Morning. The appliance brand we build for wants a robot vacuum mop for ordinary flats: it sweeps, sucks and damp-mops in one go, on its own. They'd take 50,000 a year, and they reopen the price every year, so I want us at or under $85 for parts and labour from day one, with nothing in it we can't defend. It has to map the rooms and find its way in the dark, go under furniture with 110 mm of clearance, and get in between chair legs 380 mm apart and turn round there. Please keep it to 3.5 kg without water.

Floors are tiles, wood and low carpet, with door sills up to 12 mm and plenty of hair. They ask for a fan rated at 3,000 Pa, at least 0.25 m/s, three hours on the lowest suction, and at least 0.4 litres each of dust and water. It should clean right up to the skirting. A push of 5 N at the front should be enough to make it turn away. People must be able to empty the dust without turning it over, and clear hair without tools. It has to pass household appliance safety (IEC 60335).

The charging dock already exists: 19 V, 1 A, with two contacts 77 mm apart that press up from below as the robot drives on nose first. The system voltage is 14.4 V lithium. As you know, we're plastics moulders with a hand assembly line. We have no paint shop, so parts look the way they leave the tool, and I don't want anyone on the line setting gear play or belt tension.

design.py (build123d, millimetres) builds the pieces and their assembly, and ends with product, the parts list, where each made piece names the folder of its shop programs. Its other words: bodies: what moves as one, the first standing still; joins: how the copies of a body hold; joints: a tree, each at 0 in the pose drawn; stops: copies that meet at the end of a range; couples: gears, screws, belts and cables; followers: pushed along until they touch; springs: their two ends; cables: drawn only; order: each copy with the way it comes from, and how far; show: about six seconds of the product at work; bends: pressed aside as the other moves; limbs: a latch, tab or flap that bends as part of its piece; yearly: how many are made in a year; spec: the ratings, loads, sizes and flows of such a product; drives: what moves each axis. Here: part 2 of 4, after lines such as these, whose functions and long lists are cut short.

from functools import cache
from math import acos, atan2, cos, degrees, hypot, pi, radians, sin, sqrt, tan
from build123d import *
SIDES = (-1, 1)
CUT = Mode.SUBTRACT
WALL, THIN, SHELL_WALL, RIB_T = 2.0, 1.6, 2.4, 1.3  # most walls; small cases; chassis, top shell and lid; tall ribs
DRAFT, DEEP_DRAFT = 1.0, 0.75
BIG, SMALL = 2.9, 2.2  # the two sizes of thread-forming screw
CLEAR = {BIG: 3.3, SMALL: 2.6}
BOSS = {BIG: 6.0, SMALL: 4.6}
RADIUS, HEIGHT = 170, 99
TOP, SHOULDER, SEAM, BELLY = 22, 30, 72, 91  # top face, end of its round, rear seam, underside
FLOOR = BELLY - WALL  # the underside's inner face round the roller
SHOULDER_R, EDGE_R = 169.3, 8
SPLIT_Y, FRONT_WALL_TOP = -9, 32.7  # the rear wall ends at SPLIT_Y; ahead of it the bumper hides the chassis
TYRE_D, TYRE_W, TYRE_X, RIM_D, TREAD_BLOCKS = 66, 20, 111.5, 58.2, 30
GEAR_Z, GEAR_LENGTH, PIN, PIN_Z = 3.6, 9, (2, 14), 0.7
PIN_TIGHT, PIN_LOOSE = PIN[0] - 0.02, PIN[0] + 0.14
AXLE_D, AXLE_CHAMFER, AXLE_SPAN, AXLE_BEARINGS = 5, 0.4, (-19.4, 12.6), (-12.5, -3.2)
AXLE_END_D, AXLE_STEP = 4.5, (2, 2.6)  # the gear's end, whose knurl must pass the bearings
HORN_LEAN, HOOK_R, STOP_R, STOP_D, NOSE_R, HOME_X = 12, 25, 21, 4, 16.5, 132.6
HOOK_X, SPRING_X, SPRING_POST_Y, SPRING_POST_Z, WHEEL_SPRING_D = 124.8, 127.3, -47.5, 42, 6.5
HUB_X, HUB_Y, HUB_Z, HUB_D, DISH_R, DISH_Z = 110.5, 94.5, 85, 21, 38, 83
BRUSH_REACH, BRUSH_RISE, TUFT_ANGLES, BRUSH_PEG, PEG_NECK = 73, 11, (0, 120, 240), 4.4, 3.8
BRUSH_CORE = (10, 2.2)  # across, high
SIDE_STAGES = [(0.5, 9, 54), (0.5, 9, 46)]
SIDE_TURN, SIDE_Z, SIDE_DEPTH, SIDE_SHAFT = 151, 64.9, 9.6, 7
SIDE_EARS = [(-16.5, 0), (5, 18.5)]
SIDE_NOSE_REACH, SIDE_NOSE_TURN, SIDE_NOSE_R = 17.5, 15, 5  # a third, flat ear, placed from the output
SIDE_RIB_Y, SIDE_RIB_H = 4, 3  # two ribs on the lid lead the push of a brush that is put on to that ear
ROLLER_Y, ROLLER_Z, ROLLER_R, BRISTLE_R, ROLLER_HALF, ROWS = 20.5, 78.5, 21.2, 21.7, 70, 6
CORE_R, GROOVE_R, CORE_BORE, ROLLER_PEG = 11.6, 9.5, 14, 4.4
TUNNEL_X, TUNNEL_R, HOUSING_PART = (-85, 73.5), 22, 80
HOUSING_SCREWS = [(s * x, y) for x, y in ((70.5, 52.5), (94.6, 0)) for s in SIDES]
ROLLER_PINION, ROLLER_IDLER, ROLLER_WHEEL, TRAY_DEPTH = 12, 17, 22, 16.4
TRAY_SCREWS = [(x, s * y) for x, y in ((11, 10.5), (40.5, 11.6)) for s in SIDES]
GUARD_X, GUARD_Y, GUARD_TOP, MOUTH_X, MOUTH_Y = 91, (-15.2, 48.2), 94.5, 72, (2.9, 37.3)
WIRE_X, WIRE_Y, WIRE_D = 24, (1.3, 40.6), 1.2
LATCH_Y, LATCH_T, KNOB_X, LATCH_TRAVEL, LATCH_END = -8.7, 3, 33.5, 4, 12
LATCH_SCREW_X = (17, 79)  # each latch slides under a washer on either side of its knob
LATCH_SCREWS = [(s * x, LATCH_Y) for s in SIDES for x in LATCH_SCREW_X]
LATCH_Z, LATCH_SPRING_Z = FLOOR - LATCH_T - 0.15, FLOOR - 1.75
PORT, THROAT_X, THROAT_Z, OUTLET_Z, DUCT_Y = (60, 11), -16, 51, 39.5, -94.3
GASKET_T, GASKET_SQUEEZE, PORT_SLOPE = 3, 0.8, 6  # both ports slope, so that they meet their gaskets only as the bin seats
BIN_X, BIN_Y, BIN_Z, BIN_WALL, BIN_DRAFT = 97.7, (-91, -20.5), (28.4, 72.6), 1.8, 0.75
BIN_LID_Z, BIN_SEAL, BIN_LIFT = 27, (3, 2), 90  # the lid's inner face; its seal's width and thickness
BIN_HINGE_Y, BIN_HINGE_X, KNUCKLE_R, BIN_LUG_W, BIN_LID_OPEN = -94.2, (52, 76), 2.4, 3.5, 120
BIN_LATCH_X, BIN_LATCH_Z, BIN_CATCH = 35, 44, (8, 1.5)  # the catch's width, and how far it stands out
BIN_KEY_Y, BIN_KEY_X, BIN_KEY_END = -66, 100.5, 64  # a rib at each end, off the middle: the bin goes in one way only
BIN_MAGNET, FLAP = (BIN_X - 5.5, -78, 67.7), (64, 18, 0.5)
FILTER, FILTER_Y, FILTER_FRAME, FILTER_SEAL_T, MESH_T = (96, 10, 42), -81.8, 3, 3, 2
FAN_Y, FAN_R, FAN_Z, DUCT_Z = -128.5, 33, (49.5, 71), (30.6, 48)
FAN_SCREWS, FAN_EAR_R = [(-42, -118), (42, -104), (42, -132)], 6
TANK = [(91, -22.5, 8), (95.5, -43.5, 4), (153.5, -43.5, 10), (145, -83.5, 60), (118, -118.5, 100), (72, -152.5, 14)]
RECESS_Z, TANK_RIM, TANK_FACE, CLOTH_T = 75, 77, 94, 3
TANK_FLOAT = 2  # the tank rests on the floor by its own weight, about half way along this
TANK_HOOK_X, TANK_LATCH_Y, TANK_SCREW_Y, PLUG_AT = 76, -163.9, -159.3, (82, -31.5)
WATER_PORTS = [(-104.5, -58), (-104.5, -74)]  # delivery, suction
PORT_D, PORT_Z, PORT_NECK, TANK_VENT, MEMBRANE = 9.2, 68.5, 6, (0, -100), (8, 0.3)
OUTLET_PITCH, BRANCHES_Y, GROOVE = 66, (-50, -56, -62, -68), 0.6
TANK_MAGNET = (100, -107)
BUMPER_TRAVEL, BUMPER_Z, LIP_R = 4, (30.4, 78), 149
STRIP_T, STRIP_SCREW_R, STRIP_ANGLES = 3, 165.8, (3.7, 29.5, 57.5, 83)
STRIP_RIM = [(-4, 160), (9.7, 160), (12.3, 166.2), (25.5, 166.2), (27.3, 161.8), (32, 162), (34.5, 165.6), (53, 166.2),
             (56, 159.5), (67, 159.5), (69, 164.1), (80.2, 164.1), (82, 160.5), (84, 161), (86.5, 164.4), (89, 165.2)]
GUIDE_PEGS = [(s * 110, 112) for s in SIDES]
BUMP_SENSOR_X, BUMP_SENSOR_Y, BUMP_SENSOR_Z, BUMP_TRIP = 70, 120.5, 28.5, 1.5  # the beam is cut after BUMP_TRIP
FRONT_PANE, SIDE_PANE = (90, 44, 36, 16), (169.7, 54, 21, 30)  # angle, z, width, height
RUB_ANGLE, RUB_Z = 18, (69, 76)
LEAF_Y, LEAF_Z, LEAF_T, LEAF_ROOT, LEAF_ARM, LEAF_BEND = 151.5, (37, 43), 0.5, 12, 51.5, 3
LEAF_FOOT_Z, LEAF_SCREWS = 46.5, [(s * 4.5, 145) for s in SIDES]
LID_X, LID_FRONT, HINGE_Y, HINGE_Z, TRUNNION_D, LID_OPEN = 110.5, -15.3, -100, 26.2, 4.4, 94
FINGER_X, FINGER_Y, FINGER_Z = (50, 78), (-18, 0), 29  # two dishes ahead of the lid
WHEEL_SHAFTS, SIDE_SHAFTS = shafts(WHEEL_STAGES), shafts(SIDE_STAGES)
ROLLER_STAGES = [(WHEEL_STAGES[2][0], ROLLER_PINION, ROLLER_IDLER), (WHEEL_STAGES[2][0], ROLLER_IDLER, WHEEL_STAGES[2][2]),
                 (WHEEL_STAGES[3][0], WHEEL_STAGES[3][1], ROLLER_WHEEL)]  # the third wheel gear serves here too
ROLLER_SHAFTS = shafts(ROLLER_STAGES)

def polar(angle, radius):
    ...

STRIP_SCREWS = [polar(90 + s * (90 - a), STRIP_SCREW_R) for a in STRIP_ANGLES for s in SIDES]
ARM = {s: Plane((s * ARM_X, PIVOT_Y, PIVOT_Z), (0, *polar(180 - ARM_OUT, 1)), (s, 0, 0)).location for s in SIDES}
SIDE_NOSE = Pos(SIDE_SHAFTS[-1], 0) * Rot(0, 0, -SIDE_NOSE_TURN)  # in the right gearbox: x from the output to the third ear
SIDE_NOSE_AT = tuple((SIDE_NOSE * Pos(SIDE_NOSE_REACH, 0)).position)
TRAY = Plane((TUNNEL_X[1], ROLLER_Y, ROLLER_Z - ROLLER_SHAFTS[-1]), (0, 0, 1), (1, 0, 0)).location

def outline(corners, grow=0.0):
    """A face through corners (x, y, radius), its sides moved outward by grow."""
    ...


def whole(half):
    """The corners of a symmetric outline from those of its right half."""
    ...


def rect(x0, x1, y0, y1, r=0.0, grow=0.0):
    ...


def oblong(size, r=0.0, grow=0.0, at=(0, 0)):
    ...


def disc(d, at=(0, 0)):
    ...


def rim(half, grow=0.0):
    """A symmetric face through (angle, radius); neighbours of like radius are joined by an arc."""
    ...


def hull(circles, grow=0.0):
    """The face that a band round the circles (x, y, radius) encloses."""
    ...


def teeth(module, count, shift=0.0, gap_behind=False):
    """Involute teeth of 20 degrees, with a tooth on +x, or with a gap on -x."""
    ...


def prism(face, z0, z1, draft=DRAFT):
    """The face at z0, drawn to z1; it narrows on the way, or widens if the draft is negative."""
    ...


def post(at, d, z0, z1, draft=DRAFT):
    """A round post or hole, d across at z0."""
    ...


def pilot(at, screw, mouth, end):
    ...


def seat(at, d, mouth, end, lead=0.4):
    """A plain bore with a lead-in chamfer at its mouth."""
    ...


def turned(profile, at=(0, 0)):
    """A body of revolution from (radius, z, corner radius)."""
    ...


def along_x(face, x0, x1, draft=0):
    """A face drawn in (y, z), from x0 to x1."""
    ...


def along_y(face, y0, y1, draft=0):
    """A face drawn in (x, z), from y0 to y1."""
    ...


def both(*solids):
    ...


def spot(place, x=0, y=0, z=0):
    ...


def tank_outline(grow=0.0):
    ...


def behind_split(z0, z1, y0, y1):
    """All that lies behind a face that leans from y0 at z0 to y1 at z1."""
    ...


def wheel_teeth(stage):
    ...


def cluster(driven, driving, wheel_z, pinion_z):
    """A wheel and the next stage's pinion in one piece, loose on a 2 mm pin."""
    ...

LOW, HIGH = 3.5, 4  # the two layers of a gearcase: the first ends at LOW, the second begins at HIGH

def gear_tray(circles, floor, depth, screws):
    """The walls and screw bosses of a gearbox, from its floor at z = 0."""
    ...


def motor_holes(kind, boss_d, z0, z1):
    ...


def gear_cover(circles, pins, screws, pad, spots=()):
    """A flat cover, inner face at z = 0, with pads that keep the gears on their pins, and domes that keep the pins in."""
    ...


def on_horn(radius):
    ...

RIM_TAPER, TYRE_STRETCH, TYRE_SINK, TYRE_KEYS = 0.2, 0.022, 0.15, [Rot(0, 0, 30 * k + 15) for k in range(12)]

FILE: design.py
def make_tyre():
    """As moulded: stretched on its rim and pressed on the floor, it rolls on TYRE_D."""
    bore, lug = RIM_D / 2 * (1 - TYRE_STRETCH), 1.6
    r = round(sqrt((TYRE_D / 2 + TYRE_SINK) ** 2 - (RIM_D / 2) ** 2 + bore ** 2), 1)
    with BuildPart() as tyre:
        add(turned([(bore, 0), (r - lug, 0), (r - lug, TYRE_W / 2 - 0.7), (r - 0.9, TYRE_W / 2 - 0.7),
                    (r - 0.9, TYRE_W / 2 + 0.7),
                    (r - lug, TYRE_W / 2 + 0.7), (r - lug, TYRE_W), (bore - 4.5, TYRE_W), (bore - 4.5, TYRE_W - 1.6),
                    (bore - RIM_TAPER, TYRE_W - 1.6)]))
        with Locations(*TYRE_KEYS):
            add(prism(rect(bore - 1.2, bore + 0.2, -1.3, 1.3), TYRE_W - 1.6, TYRE_W - 3.1, 3))
        section = outline([(r - lug - 0.3, 0.7), (r, 0.7), (r, TYRE_W / 2 - 1.2), (r - 0.8, TYRE_W / 2),
                           (r - lug - 0.3, TYRE_W / 2)])
        block = Solid.revolve(Plane.XZ * section, 0.74 * 360 / TREAD_BLOCKS, Axis.Z)
        add([block.moved(Pos(0, 0, TYRE_W / 2) * Rot(0, 0, 360 * (k + row * 0.24) / TREAD_BLOCKS) * Rot(180 * row, 0, 0))
             for k in range(TREAD_BLOCKS) for row in (0, 1)])
    return tyre.part


def axle_profile():
    r, end, c = AXLE_D / 2, AXLE_END_D / 2, AXLE_CHAMFER
    start, stop, length = (round(z - AXLE_SPAN[0], 1) for z in (*AXLE_STEP, AXLE_SPAN[1]))
    return [(0, 0), (r - c, 0), (r, c), (r, start), (end, stop), (end, length - c), (end - c, length), (0, length)]


def make_axle():
    """Its middle is ground to 5 k5 for the bearings; both ends are knurled, the gear's to 4.7 over the crests."""
    with BuildPart() as axle:
        add(turned(axle_profile()))
    return axle.part


def coil(outer, wire, length):
    with BuildPart() as spring:
        with BuildSketch():
            Circle(outer / 2)
            Circle(outer / 2 - wire, mode=CUT)
        extrude(amount=length)
    return spring.part


WHEEL_SPRING_WIRE, LATCH_SPRING = 0.9, (4, 0.4)


def wheel_spring_ends(s):
    """From the horn's edge to the screw on the post."""
    _, y, z = spot(ARM[1], *on_horn(HOOK_R))
    return (s * HOOK_X, y - 4.75, z), (s * SPRING_X, SPRING_POST_Y + 3.2, SPRING_POST_Z + 3.4)


def make_wheel_spring():
    hook, screw = wheel_spring_ends(1)
    return coil(WHEEL_SPRING_D, WHEEL_SPRING_WIRE, (Vector(hook) - Vector(screw)).length)


def make_latch_spring():
    return coil(*LATCH_SPRING, 2 * LATCH_END)


# ---------------------------------------------------------------- side brushes

SIDE_HULL = [(0, 0, 13), (SIDE_SHAFTS[1], 0, 16.1), (SIDE_SHAFTS[2], 0, 14.1)]
SIDE_GEAR_Z = (2.3, 4.8, SIDE_DEPTH - 0.3)  # the first stage lies between the first two, the second beyond


def side_ear(x, y):
    return hull([(x, -y, 3.2), (x * 0.7, -y * 0.7, 1.8)])


def side_nose():
    return hull([(SIDE_NOSE_REACH, 0, SIDE_NOSE_R), (0, 0, 2 * SIDE_NOSE_R)]).moved(SIDE_NOSE)


def output_bore():
    return post((SIDE_SHAFTS[2], 0), SIDE_SHAFT + 0.2, SIDE_DEPTH, HUB_Z - SIDE_Z, 0.55)


@cache
def make_side_case_right():
    floor, end = SIDE_DEPTH + THIN, HUB_Z - 0.5 - SIDE_Z
    with BuildPart() as case:
        add(prism(hull(SIDE_HULL), THIN, floor))
        add([prism(side_ear(*at), THIN, floor) for at in SIDE_EARS])
        add(prism(side_nose(), THIN, 2 * THIN))
        add(prism(hull(SIDE_HULL, -THIN), THIN, SIDE_DEPTH), mode=CUT)
        add(post((SIDE_SHAFTS[2], 0), SIDE_SHAFT + 4, floor, end))
        add(post((SIDE_SHAFTS[1], 0), 4.6, floor, PIN_Z + PIN[1] + 0.8))
        add([output_bore(), post(SIDE_NOSE_AT, CLEAR[BIG], THIN, 2 * THIN, -DRAFT),
             seat((SIDE_SHAFTS[1], 0), PIN_TIGHT, SIDE_DEPTH, PIN_Z + PIN[1], 0.3),
             *[post((x, -y), CLEAR[BIG], floor, THIN, -0.5) for x, y in SIDE_EARS]], mode=CUT)
    return case.part


@cache
def make_side_lid_right():
    with BuildPart() as lid:
        add([prism(face, THIN, 0) for face in (hull(SIDE_HULL), side_nose(), *[side_ear(*at) for at in SIDE_EARS])])
        add([prism(oblong((2 * SIDE_NOSE_REACH - 1, RIB_T), at=(1.5, s * SIDE_RIB_Y)), 0, -SIDE_RIB_H).moved(SIDE_NOSE)
             for s in SIDES])
        add(prism(hull(SIDE_HULL, -THIN - 0.1), THIN, THIN + 0.5, 5) - prism(hull(SIDE_HULL, -THIN - 1.1), THIN, THIN + 0.5, -5))
        add([post((SIDE_SHAFTS[1], 0), 4.4, THIN, SIDE_GEAR_Z[0] - 0.2),
             post(spot(SIDE_NOSE, 3.2), 2.6, THIN, SIDE_GEAR_Z[1] + 0.4)])  # takes the push of a brush that is put on
        add([*motor_holes("side", 6.4, 0, THIN), seat((SIDE_SHAFTS[1], 0), PIN_LOOSE, SIDE_GEAR_Z[0] - 0.2, PIN_Z - 0.1),
             post(SIDE_NOSE_AT, CLEAR[BIG], 0, THIN, 0),
             *[post((x, -y), CLEAR[BIG], 0, THIN, 0) for x, y in SIDE_EARS]], mode=CUT)
    return lid.part


def make_side_case_left():
    with BuildPart() as case:
        add(mirror(make_side_case_right(), Plane.XZ, mode=Mode.PRIVATE))
    return case.part


def make_side_lid_left():
    with BuildPart() as lid:
        add(mirror(make_side_lid_right(), Plane.XZ, mode=Mode.PRIVATE))
    return lid.part


def make_side_gear():
    return cluster(*SIDE_STAGES, SIDE_GEAR_Z[:2], SIDE_GEAR_Z[1:])


def brush_peg(grow=0.0):
    """A square peg from its shoulder at z = 0: it drives the hub's core, and is grooved above it for two lips."""
    half, core = BRUSH_PEG / 2, BRUSH_CORE[1]
    side = whole([(half, 0), (half, core), (half - 0.65, core), (half - 0.65, PEG_NECK - 0.3), (half - 0.1, PEG_NECK),
                  (half - 0.1, PEG_NECK + 0.5), (half - 0.7, PEG_NECK + 1.4)])
    end = whole([(half, 0), (half, PEG_NECK + 0.7), (half - 0.5, PEG_NECK + 1.4)])
    return along_x(outline(side, grow), -half - 1, half + 1) & along_y(outline(end, grow), -half - 1, half + 1)


def make_side_output_gear():
    top, under, end = SIDE_GEAR_Z[1] + 0.6, SIDE_GEAR_Z[2], HUB_Z - SIDE_Z
    with BuildPart() as gear:
        add(prism(wheel_teeth(SIDE_STAGES[1]), top, under, 0))
        add(post((0, 0), SIDE_SHAFT, under, end, 0.55))
        add(brush_peg().moved(Pos(0, 0, end)))
        add([post((0, 0), 3.8, top, end - 1.8), turned([(4, top), (8.8, top), (8.5, under - WALL), (4.3, under - WALL)])],
            mode=CUT)
    return gear.part


HUB_H, TUFT_ROOT, TUFT_Z, SOCKET_REACH = 6, (3, 2), 2.9, 19
TUFT = Pos(HUB_D / 2, 0, TUFT_Z) * Rot(0, -BRUSH_RISE, 0)  # x along a tuft
STUB_TURN = 180  # a fourth, short tuft sweeps the dish


def tuft(length, spread, strands, held):
    with BuildPart() as bristles:
        add(along_x(oblong(TUFT_ROOT), -3, held))
        width = TUFT_ROOT[0] / strands
        for k in range(strands):
            at = k - (strands - 1) / 2
            with BuildSketch(Plane.YZ.offset(held)) as root, Locations((at * width, 0)):
                Rectangle(width, TUFT_ROOT[1])
            with BuildSketch(Plane.YZ.offset(length - abs(at) * 0.6)) as tip, Locations((at * spread / strands, 0)):
                Rectangle(spread / strands - 0.25, TUFT_ROOT[1] - 0.4)
            loft([root.sketch, tip.sketch], ruled=True)
    return bristles.part


def make_long_tuft():
    return tuft((BRUSH_REACH - HUB_D / 2) / cos(radians(BRUSH_RISE)), 8, 5, SOCKET_REACH - HUB_D / 2 + 4)


def make_short_tuft():
    return tuft(11, 6, 3, 6)


def tuft_places():
    return [Rot(0, 0, a) * TUFT for a in TUFT_ANGLES]


def core_outline():
    return prism(oblong((BRUSH_CORE[0], BRUSH_CORE[0]), 2), 0, BRUSH_CORE[1])


def make_side_brush_core():
    """Takes the peg's torque, and spreads it into the hub."""
    with BuildPart() as core:
        add(core_outline())
        socket = oblong((BRUSH_PEG, BRUSH_PEG), 0, 0.08)
        add([prism(socket, 0.4, BRUSH_CORE[1], 0), prism(socket, 0.4, 0, -45)], mode=CUT)
    return core.part


def make_side_brush_hub():
    """A hard elastomer round a rigid core, so that its lips pass the head of the peg."""
    r, long = HUB_D / 2, SOCKET_REACH - HUB_D / 2
    with BuildPart() as hub:
        add(turned([(0, 0), (r - 0.3, 0), (r, TUFT_Z), (r - 0.2, HUB_H - 0.4, 2), (0, HUB_H + 0.3)]))
        with Locations(*[Rot(0, 0, a + 60) for a in TUFT_ANGLES]):  # a flat lobe between each two arms
            add([prism(rect(r - 4, r + 0.8, -5, 5, 1), TUFT_Z, face, 3) for face in (0, HUB_H - 1.6)])
        sleeve = outline(whole([(2.5, -2), (2.8, 0), (2.5, 2)]))
        add([along_x(sleeve, -2, long).moved(place) for place in tuft_places()])
        add(along_x(outline(whole([(4.2, -2), (4.6, 0), (4.2, 2)])), -2, 5.5, 4).moved(Rot(0, 0, STUB_TURN) * TUFT))
        add([along_x(oblong(TUFT_ROOT), -3, long + 1).moved(Rot(0, 0, a) * TUFT) for a in (*TUFT_ANGLES, STUB_TURN)], mode=CUT)
        add([core_outline(), brush_peg(0.03)], mode=CUT)
    return hub.part


# ---------------------------------------------------------------- roller, its housing and guard

TRAY_FLOOR = WALL
TRAY_HULL = [(0, 0, 7), (0, -8, 4.6), (11, -10.5, 2.7), (ROLLER_SHAFTS[2], 0, 15.6), (40.5, -11.6, 2.7),
             (ROLLER_SHAFTS[3], 0, 10.3), (40.5, 11.6, 2.7), (11, 10.5, 2.7), (0, 8, 4.6)]
TRAY_BEARING_Z, TRAY_GEAR_Z, TRAY_PIN_Z, TRAY_PIN = 1.2, 6.7, 2.4, (2, 16)
IDLER_BUSH = (2.03, 5, 3)
TUNNEL_TOP = ROLLER_Z - TUNNEL_R - 0.2


def tunnel_section(grow):
    y0, y1 = ROLLER_Y - TUNNEL_R, ROLLER_Y + TUNNEL_R
    return outline([(y0 - 0.4, FLOOR + 5), (y0 + 0.15, TUNNEL_TOP, TUNNEL_R - 0.3), (y1 - 0.15, TUNNEL_TOP, TUNNEL_R - 0.3),
                    (y1 + 0.4, FLOOR + 5)], grow)


def throat(grow=0.0):
    return oblong(PORT, 2, grow, (THROAT_X, THROAT_Z))


# The seats of the two gaskets, z toward the mouth that presses into each: on the bin's front, and on the fan's duct
BIN_FRONT = Location((THROAT_X, BIN_Y[1] - (THROAT_Z - BIN_Z[0]) * tan(radians(PORT_SLOPE)), THROAT_Z), (PORT_SLOPE - 90, 0, 0))
DUCT_FRONT = Location((0, DUCT_Y - (DUCT_Z[1] - OUTLET_Z) * tan(radians(PORT_SLOPE)), OUTLET_Z), (-PORT_SLOPE - 90, 0, 0))


def port_end(tube, gasket_seat):
    """A tube cut off where it sinks into its gasket, with both edges chamfered so that the foam slides under them."""
    end = Plane(gasket_seat).offset(GASKET_T - GASKET_SQUEEZE)
    with BuildPart() as cut_off:
        add(tube)
        split(bisect_by=end)
        chamfer(cut_off.faces().sort_by(Axis(end.origin, end.z_dir))[0].edges(), 0.5)
    return cut_off.part


def snout_bore(end):
    return along_y(throat(-0.1), BIN_Y[1] - 3, end, 0.5)


@cache
def make_roller_housing():
    (x0, x1), y0 = TUNNEL_X, ROLLER_Y - TUNNEL_R
    roof, left, right = THROAT_Z - PORT[1] / 2, THROAT_X - PORT[0] / 2, THROAT_X + PORT[0] / 2
    corners = [(left, y0 + 0.1), (right, y0 + 0.1), (right, y0 + 15, 2), (left, y0 + 15, 2)]
    pin_bosses = [(ROLLER_SHAFTS[1], TRAY_GEAR_Z + GEAR_LENGTH - LOW - 0.2), (ROLLER_SHAFTS[2], TRAY_GEAR_Z - 0.2)]
    snout = port_end(along_y(throat(1.8), y0 - 0.5, BIN_Y[1] - 3, 0.5) - snout_bore(y0), BIN_FRONT)
    with BuildPart() as room:
        add(along_x(tunnel_section(0), x0 - 1, x1 + 1))
        add(prism(rect(x0, x1, y0 - 10, y0 + 60), FLOOR + 1, TUNNEL_TOP - 1, 0.5), mode=Mode.INTERSECT)
        add(prism(outline(corners), ROLLER_Z - 4, roof, 0.5))
    with BuildPart() as tray:
        add(gear_tray(TRAY_HULL, TRAY_FLOOR, TRAY_DEPTH - TRAY_FLOOR, TRAY_SCREWS))
        add([post((ROLLER_SHAFTS[3], 0), 19.4, TRAY_FLOOR, TRAY_BEARING_Z + 5),
             *[post((x, 0), 4.6, top, TRAY_FLOOR, -0.5) for x, top in pin_bosses],
             prism(rect(ROLLER_SHAFTS[2], ROLLER_SHAFTS[3] - 8.6, -2.1, 2.1), TRAY_FLOOR, TRAY_BEARING_Z + 4.8)])
    with BuildPart() as bores:
        add([seat((ROLLER_SHAFTS[3], 0), 15.96, TRAY_BEARING_Z + 5, TRAY_BEARING_Z),
             post((ROLLER_SHAFTS[3], 0), 13, TRAY_BEARING_Z, -1, 0), *motor_holes("roller", 10, 0, TRAY_FLOOR),
             *[seat((x, 0), PIN_TIGHT, top, TRAY_PIN_Z, 0.3) for x, top in pin_bosses]])
    with BuildPart() as housing:
        add(along_x(tunnel_section(WALL), x0 - 3, x1 + 3))
        plan = rect(x0 - WALL, x1 + WALL - 0.2, y0 - 10, y0 + 60)
        add(prism(plan, HOUSING_PART, TUNNEL_TOP - 3, 0.5), mode=Mode.INTERSECT)
        add(prism(housing.faces().sort_by(Axis.Z)[-1].moved(Pos(0, 0, -HOUSING_PART)), HOUSING_PART, FLOOR))
        add(prism(outline(corners, WALL), ROLLER_Z - 4, roof - WALL, 0.5))
        add(snout)
        add([prism(hull([(x, y, 3.2 if y > ROLLER_Y else 2.85),
                         (x if y > ROLLER_Y else x * 0.77, y - 7.5 * (y > ROLLER_Y), 2.9)]),
                   HOUSING_PART, HOUSING_PART - WALL)
             for x, y in HOUSING_SCREWS])
        add(tray.part.moved(TRAY))
        add(room.part, mode=CUT)
        add(snout_bore(y0 + 3), mode=CUT)
        add(bores.part.moved(TRAY), mode=CUT)
        add([post(at, CLEAR[BIG], HOUSING_PART, HOUSING_PART - 3, 0) for at in HOUSING_SCREWS], mode=CUT)
    return housing.part


def make_roller_gear_cover():
    pad = TRAY_DEPTH - TRAY_GEAR_Z - GEAR_LENGTH - 0.25
    return gear_cover(TRAY_HULL, ROLLER_SHAFTS[1:3], TRAY_SCREWS, pad, [(ROLLER_SHAFTS[3] + 5.2, pad + HIGH)])


def make_idler_gear():
    """It runs at 5,400 rpm, and so on a bronze bush."""
    with BuildPart() as gear:
        add(prism(teeth(ROLLER_STAGES[0][0], ROLLER_IDLER), 0, LOW, 0))
        add(seat((0, 0), IDLER_BUSH[1] - 0.08, 0, IDLER_BUSH[2], 0.3), mode=CUT)
        Hole(1.5)
    return gear.part


def make_roller_gear():
    """Its hub runs in a 688 bearing and takes the roller's square peg."""
    top = TRAY_GEAR_Z + GEAR_LENGTH - HIGH
    with BuildPart() as gear:
        add(prism(wheel_teeth(ROLLER_STAGES[2]), TRAY_GEAR_Z, top, 0))
        add([post((0, 0), 10.2, TRAY_GEAR_Z, TRAY_BEARING_Z + 5), post((0, 0), 8.04, TRAY_BEARING_Z + 5, 0.4, 0)])
        socket = oblong((ROLLER_PEG, ROLLER_PEG), 0.5, 0.12)
        add([prism(socket, 1, 5.4, 0.5), prism(socket, 1, 0.4, -40), post((0, 0), 7.4, top, TRAY_GEAR_Z + 0.8)], mode=CUT)
    return gear.part


def hexagon(across, grow=0.0):
    return outline([(*polar(30 + 60 * k, across / sqrt(3)), 1) for k in range(6)], grow)


def core_section():
    """Corners of the extruded core and of its bore."""
    groove = [(CORE_R, -3.45), (GROOVE_R - 0.05, -4.58), (GROOVE_R - 0.05, 4.58), (CORE_R, 3.45)]
    corners = [spot(Rot(0, 0, 360 * k / ROWS), *p)[:2] for k in range(ROWS) for p in groove]
    return corners, [polar(30 + 60 * k, CORE_BORE / sqrt(3)) for k in range(6)]


def make_roller_core():
    corners, bore = core_section()
    with BuildPart() as core:
        with BuildSketch(Plane.XY.offset(-ROLLER_HALF)):
            Polygon(*corners, align=None)
            Polygon(*bore, align=None, mode=CUT)
        extrude(amount=2 * ROLLER_HALF)
    return core.part


V_ROOT, V_TIP, STRIP_HALF = 2.4, 5.2, ROLLER_HALF - 0.1


def chevron(swing, thick, height):
    """The V of a row in plan, x along the roller."""
    half = [(0, swing), (STRIP_HALF - 0.3, -swing)]
    line = [(-x, y) for x, y in half[:0:-1]] + half
    corners = [(x, y + thick / 2, 60 * (x == 0)) for x, y in line] + [(x, y - thick / 2, 60 * (x == 0)) for x, y in line[::-1]]
    return outline(corners).moved(Pos(0, 0, height)).outer_wire()


def strip_foot():
    """The dovetail under a blade or bristle strip: x along the roller, z outward from its axis."""
    return along_x(outline(whole([(4.5, GROOVE_R), (3.6, CORE_R - 0.4)])), -STRIP_HALF, STRIP_HALF)


def wire_notches():
    return [prism(oblong((4.4, 30), at=(s * WIRE_X, 0)), GUARD_TOP - ROLLER_Z - 1.8, ROLLER_R, -3) for s in SIDES]


def make_roller_blade():
    with BuildPart() as blade:
        add(strip_foot())
        add(Solid.make_loft([chevron(V_ROOT, 2.2, CORE_R - 0.4), chevron(V_TIP, 1.3, ROLLER_R + 0.1)], True))
        add(along_x(disc(2 * ROLLER_R), -ROLLER_HALF, ROLLER_HALF), mode=Mode.INTERSECT)
        add(wire_notches(), mode=CUT)
    return blade.part


def make_bristle_strip():
    with BuildPart() as strip:
        add(strip_foot())
        tufts = []
        for x in [s * (2 + 4 * k) for s in SIDES for k in range(17)]:
            lean, wide = 1 - 2 * abs(x) / STRIP_HALF, 3.7
            if abs(abs(x) - WIRE_X) < 3:  # beside a wire of the guard
                x, wide = x + (x - WIRE_X * x / abs(x)) * 0.3, 1.3
            tip = (V_TIP - 0.6) * lean
            ends = [oblong((min(wide, 2.6), 2.2), at=(x, V_ROOT * lean)).moved(Pos(0, 0, CORE_R - 0.4)),
                    oblong((wide, 3), at=(x, tip)).moved(Pos(0, 0, sqrt(BRISTLE_R ** 2 - (abs(tip) + 1.5) ** 2)))]
            tufts.append(Solid.make_loft([end.outer_wire() for end in ends], True))
        add(tufts)
    return strip.part


CAP_T, CAP_D, PEG_END = 1.8, 27, TUNNEL_X[1] + 4.6


def roller_cap():
    """Hair shield and hexagon plug; the core's end lies at z = 0."""
    with BuildPart() as cap:
        add(post((0, 0), CAP_D, 0, CAP_T))
        add(prism(outline(core_section()[1], -0.03), 0, -7, 0.55) - prism(hexagon(CORE_BORE, -THIN), 0, -7, -DRAFT))
    return cap.part


def make_roller_drive_cap():
    with BuildPart() as cap:
        add(roller_cap())
        add(post((0, 0), 7, CAP_T, TUNNEL_X[1] - ROLLER_HALF - 0.6))
        add(prism(oblong((ROLLER_PEG, ROLLER_PEG), 0.9), CAP_T, PEG_END - ROLLER_HALF, 0.5))
        chamfer(cap.edges().group_by(Axis.Z)[-1], 0.75)
        add(post((0, 0), 2.4, 0, CAP_T + 3), mode=CUT)
    return cap.part


BLOCK_X, BLOCK_T, ROLLER_PIN = -73, 6.5, (4, 14)


def make_roller_idle_cap():
    with BuildPart() as cap:
        add(roller_cap())
        add([post((0, 0), 7.4, 0, -3), post((0, 0), 5.5, -BLOCK_X - ROLLER_HALF + 1.2, CAP_T, -18)])
        add(seat((0, 0), ROLLER_PIN[0] - 0.03, -BLOCK_X - ROLLER_HALF + 1.2, -6, 0.3), mode=CUT)
    return cap.part


def make_bearing_block():
    """Closes the tunnel's idle end round a 684 bearing; x toward the guard, z outward."""
    def plan(grow):
        top, r = FLOOR - 0.1 - ROLLER_Z, TUNNEL_R - 0.1
        return outline([(top, -r - 0.2), (top, r + 0.2), (-TUNNEL_R, r - 0.15, r - 0.3), (-TUNNEL_R, 0.15 - r, r - 0.3)], grow)

    with BuildPart() as block:
        add(prism(plan(0), 0, BLOCK_T))
        add(prism(plan(-THIN - 0.1), BLOCK_T, THIN), mode=CUT)
        add(post((0, 0), 12.6, THIN, BLOCK_T - 1))
        add([seat((0, 0), 8.94, BLOCK_T - 1, 1.2), post((0, 0), 7, 0, 1.2, -5)], mode=CUT)
    return block.part


GUARD_T = 1.8
POCKET, POCKET_Z = (26, 54, GUARD_Y[0] - 2, -1.5), FLOOR + THIN


@cache
def guard_body(inset):
    def level(sides, front, rear, z):
        return rect(-GUARD_X + sides, GUARD_X - sides, GUARD_Y[0] + rear, GUARD_Y[1] - front, 2.5 + sides, -inset) \
            .moved(Pos(0, 0, z)).outer_wire()

    with BuildPart() as body:
        add(Solid.make_loft([level(0, 0, 0, FLOOR - inset), level(0.1, 0.1, 0.1, BELLY - inset / 2),
                             level(7.5, 6, 3.2, GUARD_TOP - inset)], True))  # the longer front slope is for sills
        add(both(prism(rect(*POCKET, 1.5, inset), POCKET_Z - 2 * inset, HEIGHT, -3)), mode=CUT)
    return body.part


def make_roller_guard():
    under, y0, y1 = GUARD_TOP - GUARD_T, ROLLER_Y - TUNNEL_R, ROLLER_Y + TUNNEL_R
    with BuildPart() as guard:
        add(guard_body(0))
        add(guard_body(GUARD_T), mode=CUT)
        # ribs that close the tunnel, keep the bearing block in, and hook under the chassis
        add([prism(rect(a, b, y0 - 1.9, y0 - 0.4), FLOOR, under + 0.2, -DRAFT) for a, b in ((-25, 25), (55, 82), (-82, -55))])
        add(prism(rect(-82, 82, y1 + 0.4, y1 + 1.8), FLOOR, under + 0.2, -DRAFT))
        add(prism(rect(BLOCK_X - BLOCK_T - 2, BLOCK_X - BLOCK_T - 0.4, y0 + 4, y1 - 4), ROLLER_Z + 2, under + 0.2, -DRAFT))
        add(prism(rect(BLOCK_X - 4.5, BLOCK_X - 3, y0 + 4, y1 - 4), FLOOR, under + 0.2, -DRAFT))
        heel, toe = GUARD_Y[1] - 1.7, GUARD_Y[1] + 2.4
        add(both(along_x(outline([(heel, FLOOR), (toe, FLOOR), (toe, FLOOR - THIN), (heel + 0.8, FLOOR - THIN),
                                  (heel, FLOOR - 0.8)]), 42, 56)))
        add([post((s * WIRE_X, y), 3.4, FLOOR, under + 0.2, -DRAFT) for s in SIDES for y in WIRE_Y])
        add([post(at, BOSS[SMALL] - 0.3, LATCH_Z - 0.2, under + 0.2, -0.6) for at in LATCH_SCREWS])
        add(prism(rect(-MOUTH_X, MOUTH_X, *MOUTH_Y, 1), GUARD_TOP, FLOOR, -DRAFT), mode=CUT)
        add(both(prism(rect(KNOB_X - LATCH_TRAVEL - 2.5, KNOB_X + 2.5, LATCH_Y - 3.2, LATCH_Y + 3.2), POCKET_Z, FLOOR, -DRAFT),
                 *[pilot((x, LATCH_Y), SMALL, LATCH_Z - 0.2, GUARD_TOP - 1.2) for x in LATCH_SCREW_X],
                 *[post((WIRE_X, y), WIRE_D + 0.06, FLOOR, GUARD_TOP, 0) for y in WIRE_Y]), mode=CUT)
    return guard.part


LATCH_LEAD, LATCH_NOSE, LATCH_ANGLE = 2.4, 2.8, 30  # the bolt's ramp ends at the first height, and begins under the bar


def make_guard_latch():
    """x outward from the middle of the robot, z from the bar's inner face."""
    bolt, spring = GUARD_X + 2.5, LATCH_SPRING_Z - LATCH_Z
    ramp = bolt - (LATCH_LEAD + LATCH_NOSE) * tan(radians(LATCH_ANGLE))
    with BuildPart() as latch:
        add([prism(rect(start, bolt, -4.4, 4.4, 0.6), LATCH_LEAD, face)
             for start, face in ((LATCH_END, 0), (LATCH_END, LATCH_T), (ramp - 1.2, -LATCH_NOSE))])
        add(prism(rect(LATCH_TRAVEL + 0.5, LATCH_END + 1, -1, 1), spring + 1, spring - 1))  # spigot for the spring
        add(prism(rect(KNOB_X - 2.5, KNOB_X + 2.5, -3, 3, 0.8), LATCH_T, GUARD_TOP - LATCH_Z - 0.5))
        add(prism(rect(KNOB_X - 1, KNOB_X + 1, -1.5, 1.5), 0, GUARD_TOP - LATCH_Z - 2.2), mode=CUT)
        add([prism(hull([(x, 0, 2.35), (x + LATCH_TRAVEL, 0, 2.35)]), LATCH_T, 0, -DRAFT) for x in LATCH_SCREW_X], mode=CUT)
        add(along_y(outline([(ramp, -LATCH_NOSE), (bolt, -LATCH_NOSE), (bolt, LATCH_LEAD)]), -5, 5), mode=CUT)
    return latch.part


WIRE_BEND, WIRE_LEG = 1.5, 6


def make_guard_wire():
    span = WIRE_Y[1] - WIRE_Y[0]
    with BuildPart() as wire:
        with BuildLine(Plane.YZ):
            FilletPolyline((0, -WIRE_LEG), (0, 0), (span, 0), (span, -WIRE_LEG), radius=WIRE_BEND)
        with BuildSketch(Plane.XY.offset(-WIRE_LEG)):
            Circle(WIRE_D / 2)
        sweep()
    return wire.part


LIP_LENGTH = 2 * WIRE_X - 4.4
LIP_TIP = HEIGHT - 0.3 - GUARD_TOP + GUARD_T  # it skims the floor, just behind the bristles
LIP_SECTION = [(-2.5, 0), (0, 0), (0, GUARD_T + 0.3), (2.9, LIP_TIP), (3.6, LIP_TIP - 0.5), (1.3, 1.4), (1, 0), (0, -1.2),
               (-2.5, -1.2)]


def make_scraper_lip():
    with BuildPart() as lip:
        with BuildSketch(Plane.YZ):
            Polygon(*LIP_SECTION[::-1], align=None)
        extrude(amount=LIP_LENGTH / 2, both=True)
    return lip.part


# ---------------------------------------------------------------- dust bin and fan duct

def outlet(grow=0.0):
    return oblong(PORT, 2, grow, (0, OUTLET_Z))


def bin_plan(grow=0.0):
    return rect(-BIN_X, BIN_X, *BIN_Y, 7, grow)


MESH_FACE, FILTER_TOP = FILTER_Y + FILTER[1] / 2 + MESH_T, BIN_Z[1] - BIN_WALL - FILTER[2] - 0.1
BIN_AXIS = (BIN_HINGE_Y, BIN_Z[0])


@cache
def bin_body(inset):
    with BuildPart() as body:
        add(prism(rect(-BIN_X, BIN_X, BIN_Y[0], 0, 0, -inset), BIN_Z[0], BIN_Z[1] - inset, BIN_DRAFT))
        split(bisect_by=Plane(BIN_FRONT).offset(-inset), keep=Keep.BOTTOM)
        fillet([edge for edge in body.edges() if abs(edge.tangent_at().Z) > 0.9], 7 - inset)
    return body.part


def bin_ports(reach=4):
    """The inlet and the outlet, drawn outward from inside the bin."""
    return [along_y(throat(-0.1), BIN_Y[1] - 6, BIN_Y[1] + reach, -DRAFT),
            along_y(outlet(-0.1), BIN_Y[0] + 3, BIN_Y[0] - reach, -DRAFT)]


def hinge_bores(d, end=BIN_HINGE_X[1]):
    return both(along_x(disc(d, BIN_AXIS), BIN_HINGE_X[0], end))

def make_dust_bin():
    (top, bottom), half, front = BIN_Z, FILTER[0] / 2, MESH_FACE + 0.65
    (y, z), (magnet_x, magnet_y, magnet_z) = BIN_AXIS, BIN_MAGNET
    lug = hull([(y, z, KNUCKLE_R), (BIN_Y[0] + 0.9, z + 5.5, 0.6), (BIN_Y[0] + 0.9, z + 0.2, 0.2)]) \
        - rect(y + KNUCKLE_R, y + 10, z - 5, z)
    with BuildPart() as ribs:
        # the filters slide down between these, which wedge their seal against the rear wall
        add(both(prism(rect(half + 0.5, half + 1.7, BIN_Y[0], front + 1.2), top + 2, bottom, -0.5),
                 prism(rect(half - 2.5, half + 1, front, front + 1.2), top + 2, bottom, -0.5)))
        # a pocket for the magnet by which the robot knows that the bin is in
        add(prism(rect(magnet_x - 1.3, BIN_X, magnet_y - 4.3, magnet_y + 4.3), magnet_z - 3.5, bottom, -0.5))
        add(prism(rect(magnet_x - 0.02, magnet_x + 3.02, magnet_y - 3.03, magnet_y + 3.03), magnet_z + 3, top, -BIN_DRAFT),
            mode=CUT)
        add(bin_body(BIN_WALL / 2), mode=Mode.INTERSECT)
    with BuildPart() as box:
        add(bin_body(0))
        chamfer(box.edges().group_by(Axis.Z)[-1], 1.2)
        add(port_end(along_y(outlet(1.9), BIN_Y[0] + 1, BIN_Y[0] - 6, 0.5) - bin_ports(8)[1], DUCT_FRONT))
        add(both(prism(rect(BIN_X - 1.4, BIN_KEY_X, BIN_KEY_Y - 0.85, BIN_KEY_Y + 0.85), top, BIN_KEY_END, 0.5)))
        # three ribs are the catch of the lid's latch, and four lugs its hinge
        add([prism(oblong((1.4, BIN_CATCH[1] + 2.5),
                          at=(BIN_LATCH_X + k * (BIN_CATCH[0] / 2 - 0.7), BIN_Y[1] + BIN_CATCH[1] / 2 - 1.25)),
                   top, BIN_LATCH_Z, 0.5) for k in (-1, 0, 1)])
        for x in (BIN_HINGE_X[0], BIN_HINGE_X[1] - BIN_LUG_W):
            plan = rect(x, x + BIN_LUG_W, y - 5, y + 10)
            add(both(along_x(lug, x, x + BIN_LUG_W) & (prism(plan, z, z + 8, 0.6) + prism(plan, z, z - 4, 0.6))))
        add(bin_body(BIN_WALL), mode=CUT)
        add(ribs.part)
        add([*bin_ports(), *hinge_bores(PIN_LOOSE)], mode=CUT)
    return box.part


def bin_latch_faces():
    """The inner and the outer face of the lid's latch as (y, z), each from its root to the tab that a thumb lifts."""
    inner, outer = BIN_Y[1] + 0.15, BIN_Y[1] + 1.7
    return ([(inner, BIN_LID_Z), (inner + 0.16, BIN_LATCH_Z + 0.7), (outer + 1.3, BIN_LATCH_Z + 8)],
            [(outer, BIN_LID_Z - BIN_WALL), (outer, BIN_LATCH_Z + 0.4), (outer + 2.5, BIN_LATCH_Z + 7.5)])


def make_bin_lid():
    under, top, (y, z) = BIN_LID_Z, BIN_LID_Z - BIN_WALL, BIN_AXIS
    grips = [(0, BIN_Y[1] - back) for back in (19, 39)]
    (inner, outer), half = bin_latch_faces(), BIN_CATCH[0] / 2
    # the knuckle's heel meets the bin's wall when the lid is open; a pad leads that load into the lid
    reach, pad = 4.2, top - 0.5
    heel = polar(BIN_LID_OPEN + degrees(acos((BIN_Y[0] - y) / reach)), reach)
    knuckle = outline([(BIN_Y[0] + 20, top), (BIN_Y[0] + 8, pad), (y + heel[0], pad), (y + heel[0], z + heel[1]),
                       (y - 0.4, z + KNUCKLE_R - 0.1), (y + KNUCKLE_R, z), (y + KNUCKLE_R, under), (BIN_Y[0] + 20, under)])
    knuckle += disc(2 * KNUCKLE_R - 0.02, BIN_AXIS)
    latch = outline([(BIN_Y[1] - 1, top), *outer, *inner[::-1], (BIN_Y[1] - 1, under)])
    with BuildPart() as lid:
        add(prism(bin_plan(), under, top))
        # a rib inside the seal keeps the lid flat
        add(prism(bin_plan(-BIN_SEAL[0] - 0.2), under, under + 4.5)
            - prism(bin_plan(-BIN_SEAL[0] - 1.5), under, under + 4.5, -DRAFT)
            - prism(rect(-FILTER[0] / 2 - 4, FILTER[0] / 2 + 4, BIN_Y[0], FILTER_Y), under, under + 5, -DRAFT))
        add(both(along_x(knuckle, BIN_HINGE_X[0] + BIN_LUG_W + 0.25, BIN_HINGE_X[1] - BIN_LUG_W - 0.25)))
        add(hinge_bores(PIN_TIGHT), mode=CUT)
        # the latch is a stirrup round the bin's catch
        add(along_x(latch, BIN_LATCH_X - half - 4, BIN_LATCH_X + half + 4))
        add(along_y(rect(BIN_LATCH_X - half - 0.4, BIN_LATCH_X + half + 0.4, top - 1, BIN_LATCH_Z + 0.05), inner[0][0], 0),
            mode=CUT)
        # four ribs keep the filters down, and wedge their top against the seal
        rib = [(FILTER_Y - 3, under), (MESH_FACE + 2.6, under), (MESH_FACE + 2.3, under + 5), (MESH_FACE + 0.8, under + 5),
               (MESH_FACE - 0.2, under + 3), (MESH_FACE - 0.25, FILTER_TOP - 0.2), (FILTER_Y - 2.9, FILTER_TOP - 0.2)]
        add([along_x(outline(rib), x - THIN / 2, x + THIN / 2) for x in (-42, -14, 14, 42)])
        # two finger wells leave a handle between them
        add([prism(oblong((34, 14), 6, THIN, at), under, under + 10 + THIN, 3) for at in grips])
        add([prism(oblong((34, 14), 6, at=at), top, under + 10, 3) for at in grips], mode=CUT)
    return lid.part


def make_bin_seal():
    with BuildPart() as seal:
        with BuildSketch():
            add(bin_plan())
            add(bin_plan(-BIN_SEAL[0]), mode=CUT)
        extrude(amount=BIN_SEAL[1])
    return seal.part


FLAP_ROOT = 4  # the glued strip; the rest lies on the inlet by its weight, and the air lifts it


def make_bin_flap():
    with BuildPart() as flap:
        with BuildSketch():
            add(rect(-FLAP[0] / 2, FLAP[0] / 2, -FLAP_ROOT, FLAP[1] - FLAP_ROOT, 1.5))
        extrude(amount=FLAP[2])
    return flap.part


def make_port_gasket():
    with BuildPart() as gasket:
        with BuildSketch():
            RectangleRounded(PORT[0] + 6, PORT[1] + 6, 3)
            RectangleRounded(*PORT, 2, mode=CUT)
        extrude(amount=GASKET_T)
    return gasket.part


DUCT = [(35, DUCT_Y, 0), (35, FAN_Y - 8, 20), (14, FAN_Y - 30, 20)]
FAN_GASKET_T = 2.2


def duct_plan(grow=0.0):
    return outline(whole(DUCT), grow)


def fan_ear(at):
    return hull([(*at, FAN_EAR_R), (at[0] * 0.7, at[1], FAN_EAR_R)])


def duct_body(wall):
    with BuildPart() as body:
        add(prism(duct_plan(-wall), DUCT_Z[1], DUCT_Z[0] + min(wall, BIN_WALL)))
        split(bisect_by=Plane(DUCT_FRONT).offset(-wall), keep=Keep.BOTTOM)
    return body.part


def duct_port(reach=1):
    return along_y(outlet(-0.1), DUCT_Y - 5, DUCT_Y + reach, -DRAFT)


def make_fan_duct():
    roof, rim_z = DUCT_Z
    with BuildPart() as duct:
        add(duct_body(0))
        add([prism(fan_ear(at), rim_z, rim_z - WALL) for at in FAN_SCREWS])
        add([duct_body(WALL), duct_port()], mode=CUT)
        add([post(at, CLEAR[BIG], roof, FAN_Z[0], 0) for at in FAN_SCREWS], mode=CUT)
    return duct.part


def make_fan_gasket():
    with BuildPart() as gasket:
        with BuildSketch():
            add(duct_plan())
            add(duct_plan(-3), mode=CUT)
        extrude(amount=FAN_GASKET_T)
    return gasket.part


# ---------------------------------------------------------------- tank and cloth

TANK_IN, TANK_WALL = -0.9, 1.6  # the lid stands proud of the tray all round
OUTLETS, FOIL_T = [(k * OUTLET_PITCH / 2, BRANCHES_Y[-1]) for k in (-3, -1, 1, 3)], 0.5
PLUG_D, PLUG_HOLE, PLUG_T, PLUG_TAB_T, TAPE = 13, 8, 1.5, 0.9, (30, 18, 0.5)


def plug_tab(grow=0.0):
    return hull([(0, 0, 3.5), (9.5, 5.5, 2.5)], grow)


def grooves():
    """Four ways of one length from the standpipe to the outlets, so narrow that each takes a quarter of the water."""
    (x, y), (feed, first, second, end), p = WATER_PORTS[0], BRANCHES_Y, OUTLET_PITCH
    runs = [(x, x, y, feed), (x, 0, feed, feed), (0, 0, first, feed), (-p, p, first, first),
            *[(s * p, s * p, second, first) for s in SIDES], *[(s * p - p / 2, s * p + p / 2, second, second) for s in SIDES],
            *[(at[0], at[0], end, second) for at in OUTLETS]]
    with BuildSketch() as tree:
        add([rect(x0 - GROOVE / 2, x1 + GROOVE / 2, y0 - GROOVE / 2, y1 + GROOVE / 2) for x0, x1, y0, y1 in runs])
    return tree.sketch.face()


def make_tank():
    floor, step = TANK_FACE - TANK_WALL, BELLY - 1
    with BuildPart() as tank:
        add(prism(tank_outline(TANK_IN), TANK_RIM, TANK_FACE, 2))
        add(prism(rect(-17, 17, TANK_LATCH_Y + 1.8, TANK[-1][1] + 4, 2), TANK_RIM, step))  # carries the latch
        add(prism(tank_outline(TANK_IN - TANK_WALL), TANK_RIM, floor, 2), mode=CUT)
        add(both(prism(rect(2.3, 15.4, TANK_LATCH_Y + 3.4, TANK[-1][1] + 0.8, 1), TANK_RIM, step - TANK_WALL)), mode=CUT)
        add(pilot((0, TANK_SCREW_Y), SMALL, step, step - 7.2), mode=CUT)
        add(post(WATER_PORTS[0], 5.4, TANK_RIM, floor + 0.1, -0.5))
        add([post(WATER_PORTS[0], 2.2, TANK_RIM, TANK_FACE, -0.5), prism(grooves(), TANK_FACE, TANK_FACE - GROOVE, 0)], mode=CUT)
        add([prism(rect(x - 0.5, x + 0.5, -114, -66), TANK_RIM, floor + 0.1, -0.5) for x in (-75, -25, 25, 75)])
        add(post(PLUG_AT, PLUG_D + 1.6, floor + 0.1, floor - PLUG_T))
        add([post(PLUG_AT, PLUG_D + 0.4, TANK_FACE - PLUG_T, TANK_FACE, -3), post(PLUG_AT, PLUG_HOLE, TANK_FACE, floor - 3, 0),
             prism(plug_tab(0.2).moved(Pos(*PLUG_AT)), TANK_FACE - PLUG_TAB_T, TANK_FACE, -3)], mode=CUT)
    return tank.part


def make_outlet_foil():
    """Solvent-bonded over the grooves."""
    with BuildPart() as foil:
        with BuildSketch():
            add(rect(WATER_PORTS[0][0] - 5, -WATER_PORTS[0][0] + 5, BRANCHES_Y[-1] - 5, BRANCHES_Y[0] + 4, 2))
            with Locations(*OUTLETS):
                Circle(1, mode=CUT)
        extrude(amount=FOIL_T)
    return foil.part


NIPPLE_D, NIPPLE_END, DIRECTOR = 5, 70, (0.6, 0.4)  # an energy director's width and height


def make_tank_lid():
    face = RECESS_Z + 0.1
    with BuildPart() as lid:
        add(prism(tank_outline(), TANK_RIM, face))
        add(both(prism(oblong((12, 5.2), 0.8, at=(TANK_HOOK_X, TANK[0][1])), TANK_RIM, face)))  # tongues hook into the chassis
        add([turned([(0, face), (NIPPLE_D / 2, face), (NIPPLE_D / 2, NIPPLE_END + 1),
                     (NIPPLE_D / 2 - 0.4, NIPPLE_END), (0, NIPPLE_END)], at)
             for at in WATER_PORTS])
        add(post(WATER_PORTS[1], NIPPLE_D, TANK_RIM, TANK_FACE - TANK_WALL - 1))  # dip tube
        add(post(TANK_MAGNET, 9, TANK_RIM, face + 4.6))
        add(post(TANK_MAGNET, 6.08, face, face + 3.1, 0), mode=CUT)
        # energy directors melt into the tray's wall and the standpipe; a rim sets the lid in the tray
        inside, middle, half, tip = TANK_IN - TANK_WALL - 0.1, TANK_IN - TANK_WALL / 2, DIRECTOR[0] / 2, TANK_RIM + DIRECTOR[1]
        add(prism(tank_outline(middle + half), TANK_RIM, tip, 32) - prism(tank_outline(middle - half), TANK_RIM, tip, -32))
        add(turned([(1.9 - half, TANK_RIM), (1.9 + half, TANK_RIM), (1.95, tip), (1.85, tip)], WATER_PORTS[0]))
        add(prism(tank_outline(inside), TANK_RIM, TANK_RIM + 1.5, 3)
            - prism(tank_outline(inside - 1.1), TANK_RIM, TANK_RIM + 1.5, -3))
        add([post(at, 2.2, TANK_RIM, z, -0.5) for at in WATER_PORTS for z in (NIPPLE_END - 1, TANK_FACE)], mode=CUT)
        add(post(TANK_VENT, 1.5, TANK_RIM, face, -DRAFT), mode=CUT)  # air follows the water that is pumped out
    return lid.part


def make_tank_latch():
    """x across, y from the leg's inner face, z from the plate's underside."""
    leg, barb = 1.2, RECESS_Z - SHELL_WALL - TANK_FLOAT - 0.05 - (BELLY - 1)
    with BuildPart() as latch:
        add(along_y(rect(-19, 19, 0, WALL), 0, TANK[-1][1] - TANK_LATCH_Y - 0.4, 0.5))
        add(along_y(outline(whole([(19, WALL), (19, -2), (8, -3), (8, barb - 3)])), 0, -leg))
        add(along_y(rect(-18, 18, -12.5, -9.5, 1.2), 0, -4, 3))  # the bar that a finger presses
        hook = [(-leg, barb), (-leg - 1.7, barb), (-leg - 1.7, barb - 0.4), (-leg, barb - 3)]
        add(along_x(outline(hook), -8, 8))
        add(post((0, TANK_SCREW_Y - TANK_LATCH_Y), CLEAR[SMALL], -1, WALL + 1, 0), mode=CUT)
        add(post((0, TANK_SCREW_Y - TANK_LATCH_Y), 4.6, WALL - 0.8, WALL + 1, 0), mode=CUT)
    return latch.part


def make_fill_plug():
    r, neck = PLUG_HOLE / 2 + 0.2, TANK_WALL + 0.1
    with BuildPart() as plug:
        add(turned([(0, 0), (PLUG_D / 2, 0), (PLUG_D / 2, PLUG_T), (0, PLUG_T)]))
        add(prism(plug_tab(), PLUG_T - PLUG_TAB_T, PLUG_T, 0))
        add(turned([(r - 1.5, 0), (r, 0), (r, -neck), (r + 0.4, -neck - 0.3), (r + 0.4, -neck - 0.8), (r - 0.6, -5),
                    (r - 1.4, -5)]))  # its bead sits behind the wall
    return plug.part


PORT_TOP, HOSE_D, HOSE_BORE = 59, 3, 1.6


def make_water_socket():
    """A loose grommet in the chassis, so that it floats with the tank's nipple; a hose is bonded into its tail."""
    bore, hose, neck, r = NIPPLE_D / 2 - 0.3, HOSE_D / 2 - 0.05, PORT_NECK / 2 - 0.2, PORT_D / 2 - 0.3
    behind = PORT_Z - SHELL_WALL - TANK_FLOAT - 0.2
    with BuildPart() as socket:
        add(turned([(bore, RECESS_Z - 0.8), (bore + 0.7, RECESS_Z), (r + 0.05, RECESS_Z), (r, PORT_Z),
                    (neck, PORT_Z), (neck, behind), (neck + 1, behind), (neck + 0.1, behind - 2), (neck, PORT_TOP),
                    (hose, PORT_TOP), (hose, NIPPLE_END - 1), (bore, NIPPLE_END - 0.3)]))
    return socket.part


CLOTH_GROW, BINDING_W, BINDING_T, QUILT_PITCH = 1.5, 4, 0.5, 34
CLOTH_Z = TANK_FACE + 2 * TAPE[2]


def make_cloth():
    with BuildPart() as cloth:
        with BuildSketch():
            add(tank_outline(CLOTH_GROW))
        extrude(amount=CLOTH_T)
    return cloth.part


def make_cloth_binding():
    with BuildPart() as binding:
        with BuildSketch():
            add(tank_outline(CLOTH_GROW + 0.2))
            add(tank_outline(CLOTH_GROW - BINDING_W), mode=CUT)
        extrude(amount=BINDING_T)
    return binding.part


def make_quilting_thread():
    with BuildPart() as thread:
        with BuildSketch(mode=Mode.PRIVATE) as lattice:
            for turn in (45, -45):
                with Locations(Location((0, -88), turn)), GridLocations(QUILT_PITCH, 1, 9, 1):
                    Rectangle(0.7, 400)
            add(tank_outline(CLOTH_GROW - BINDING_W - 0.5), mode=Mode.INTERSECT)
        extrude(lattice.faces().sort_by(SortBy.AREA)[-1], amount=0.25)
    return thread.part


# ---------------------------------------------------------------- bumper

BUMPER_END = SPLIT_Y + 0.8 + BUMPER_TRAVEL
RUB_T, BUMPER_BOSS_Z = 1.2, 67


def bumper_radius(z):
    return SHOULDER_R + (RADIUS - SHOULDER_R) * (z - BUMPER_Z[0]) / (BUMPER_Z[1] - BUMPER_Z[0])


@cache
def bumper_body(inset):
    z0, z1 = BUMPER_Z
    return turned([(0, z0 + inset), (SHOULDER_R - inset, z0 + inset, 1.2 if not inset else 0.5),
                   (bumper_radius(z1 + inset) - inset, z1 + inset), (0, z1 + inset)])


PANE_BACK, PANE_T, PANE_FLARE, PANE_REBATE = RADIUS - 2.7, 1.5, 12, (1.5, 1.2)  # the rebate's width and depth
SIDE_WINDOW = Plane((*polar(SIDE_PANE[0], PANE_BACK), SIDE_PANE[1]), (*polar(SIDE_PANE[0] + 90, 1), 0),
                    (*polar(SIDE_PANE[0], 1), 0)).location


def front_rod(grow, reach=4):
    return along_y(oblong(FRONT_PANE[2:], 6, grow, (0, FRONT_PANE[1])), PANE_BACK - 1, PANE_BACK + reach)


def pane_rods(reach=4):
    """The openings of the two windows: the front one has a rebate, the one at the side flares outward."""
    return [front_rod(0, reach) - bumper_body(PANE_REBATE[1]) + front_rod(-PANE_REBATE[0], reach),
            prism(oblong(SIDE_PANE[2:], 8), -1, reach, -PANE_FLARE).moved(SIDE_WINDOW)]


def boss_cores():
    """The strip's screw bosses are hollow toward the lip."""
    return [post(at, 3.1, BUMPER_BOSS_Z, SHOULDER, -0.55) for at in STRIP_SCREWS]


def make_bumper():
    z0, z1 = BUMPER_Z
    with BuildPart() as bumper:
        add(bumper_body(0))
        add(bumper_body(WALL), mode=CUT)
        add(post((0, 0), 2 * LIP_R, z0 - 1, z1, -DRAFT), mode=CUT)  # the lip slides between chassis and shell
        add(behind_split(z0 - 1, z1 + 1, BUMPER_END + 2.5, BUMPER_END), mode=CUT)
        # vanes for the two light barriers
        add(both(prism(rect(BUMP_SENSOR_X - 3.5, BUMP_SENSOR_X + 3.5, BUMP_SENSOR_Y + 7.6, BUMP_SENSOR_Y + 18, 1), z0, z0 + WALL),
                 prism(rect(BUMP_SENSOR_X - 0.9, BUMP_SENSOR_X + 0.9, BUMP_SENSOR_Y + BUMP_TRIP, BUMP_SENSOR_Y + 12),
                       z0, z0 + 5)))
        add([post(at, 5.2, z1, z0 + 1, -0.55) for at in STRIP_SCREWS])
        add(boss_cores(), mode=CUT)
        add([pilot(at, SMALL, z1, BUMPER_BOSS_Z + 1.5) for at in STRIP_SCREWS], mode=CUT)
        add([prism(hull([(x, y, 2.2), (x, y + BUMPER_TRAVEL, 2.2)]), z0 - 1, z0 + WALL + 1, -DRAFT).moved(Pos(0, 0.15))
             for x, y in GUIDE_PEGS], mode=CUT)
        add(pane_rods(), mode=CUT)
    return bumper.part


def make_front_window():
    with BuildPart() as pane:
        add([front_rod(-0.1) - bumper_body(PANE_REBATE[1]), front_rod(-PANE_REBATE[0] - 0.15)])
        add(bumper_body(0), mode=Mode.INTERSECT)
        add(along_y(rect(-30, 30, 20, 80), PANE_BACK, 150), mode=CUT)
    return pane.part


def make_side_window():
    with BuildPart() as pane:
        add(prism(oblong(SIDE_PANE[2:], 8, tan(radians(PANE_FLARE)) - 0.03), 0, PANE_T, -PANE_FLARE))
        add(prism(oblong((SIDE_PANE[2] - 4, SIDE_PANE[3] - 9), 4), PANE_T, PANE_T - 0.3, 45), mode=CUT)  # the sensor's eye
    return pane.part


def make_bumper_strip():
    z0 = BUMPER_Z[1]
    with BuildPart() as strip:
        add(turned([(0, z0), (RADIUS, z0), (RADIUS - 0.2, z0 + STRIP_T, 1.5), (0, z0 + STRIP_T)]))
        add(prism(rim(STRIP_RIM), z0, z0 + STRIP_T, -DRAFT), mode=CUT)
        add(behind_split(z0 - 1, z0 + 5, BUMPER_END, BUMPER_END + 0.2), mode=CUT)
        with Locations(*[(*at, z0 + STRIP_T) for at in STRIP_SCREWS]):
            CounterBoreHole(CLEAR[SMALL] / 2 + 0.2, 2.6, 1.8)
    return strip.part


def make_rub_strip():
    z0, z1 = RUB_Z
    with BuildPart() as strip:
        with BuildSketch(Plane.XZ.rotated((0, 0, RUB_ANGLE))):
            add(outline([(bumper_radius(z0), z0), (bumper_radius(z0) + RUB_T, z0 + 0.6), (bumper_radius(z1) + RUB_T, z1),
                         (bumper_radius(z1), z1)]))
        revolve(axis=Axis.Z, revolution_arc=180 - 2 * RUB_ANGLE)
    return strip.part


LEAF_R, LEAF_FOOT = 2, (16, 10.5)


def make_bumper_spring():
    """A bow whose tips press the bumper forward, on a foot with two holes."""
    rise, run = polar(90 - LEAF_BEND, LEAF_ARM)
    edge = [(LEAF_ROOT, 0, LEAF_R + LEAF_T), (LEAF_ROOT + run, rise, 0)]
    back = [(LEAF_ROOT + run - LEAF_T * sin(radians(LEAF_BEND)), rise + LEAF_T * cos(radians(LEAF_BEND)), 0),
            (LEAF_ROOT - LEAF_T * tan(radians(LEAF_BEND / 2)), LEAF_T, LEAF_R)]
    left = [(-x, y, r) for x, y, r in reversed(edge + back)]
    foot = [(0, LEAF_Z[1] - 1), (LEAF_T, LEAF_Z[1] - 1), (LEAF_T, LEAF_FOOT_Z, LEAF_R + LEAF_T), (-LEAF_FOOT[1], LEAF_FOOT_Z),
            (-LEAF_FOOT[1], LEAF_FOOT_Z - LEAF_T), (0, LEAF_FOOT_Z - LEAF_T, LEAF_R)]
    with BuildPart() as leaf:
        add(prism(outline(edge + back + left), *LEAF_Z, 0))
        add(along_x(outline(foot), -LEAF_FOOT[0] / 2, LEAF_FOOT[0] / 2))
        add([post((x, y - LEAF_Y), CLEAR[SMALL], LEAF_FOOT_Z - 1, LEAF_FOOT_Z + 1, 0) for x, y in LEAF_SCREWS], mode=CUT)
    return leaf.part


# ---------------------------------------------------------------- top shell, lid, turret and buttons

def finger_dish(wall):
    """A fingertip reaches under the lid's edge here."""
    (x0, x1), front, floor = FINGER_X, FINGER_Y[1], FINGER_Z
    rear = LID_FRONT + 0.3 if wall else FINGER_Y[0] - 0.8
    plan = outline([(x0 - wall, rear), (x1 + wall, rear), (x1 + wall, front + 2 * wall + 1, 6 + wall),
                    (x0 - wall, front + 2 * wall + 1, 6 + wall)])
    side = outline([(rear - 5, TOP - 3), (front + 2.5, TOP - 3), (front - 6, floor, 4), (rear - 5, floor)], wall)
    return prism(plan, TOP + wall / 2, floor + wall + 1, 3.2) & along_x(side, x0 - 5, x1 + 5)
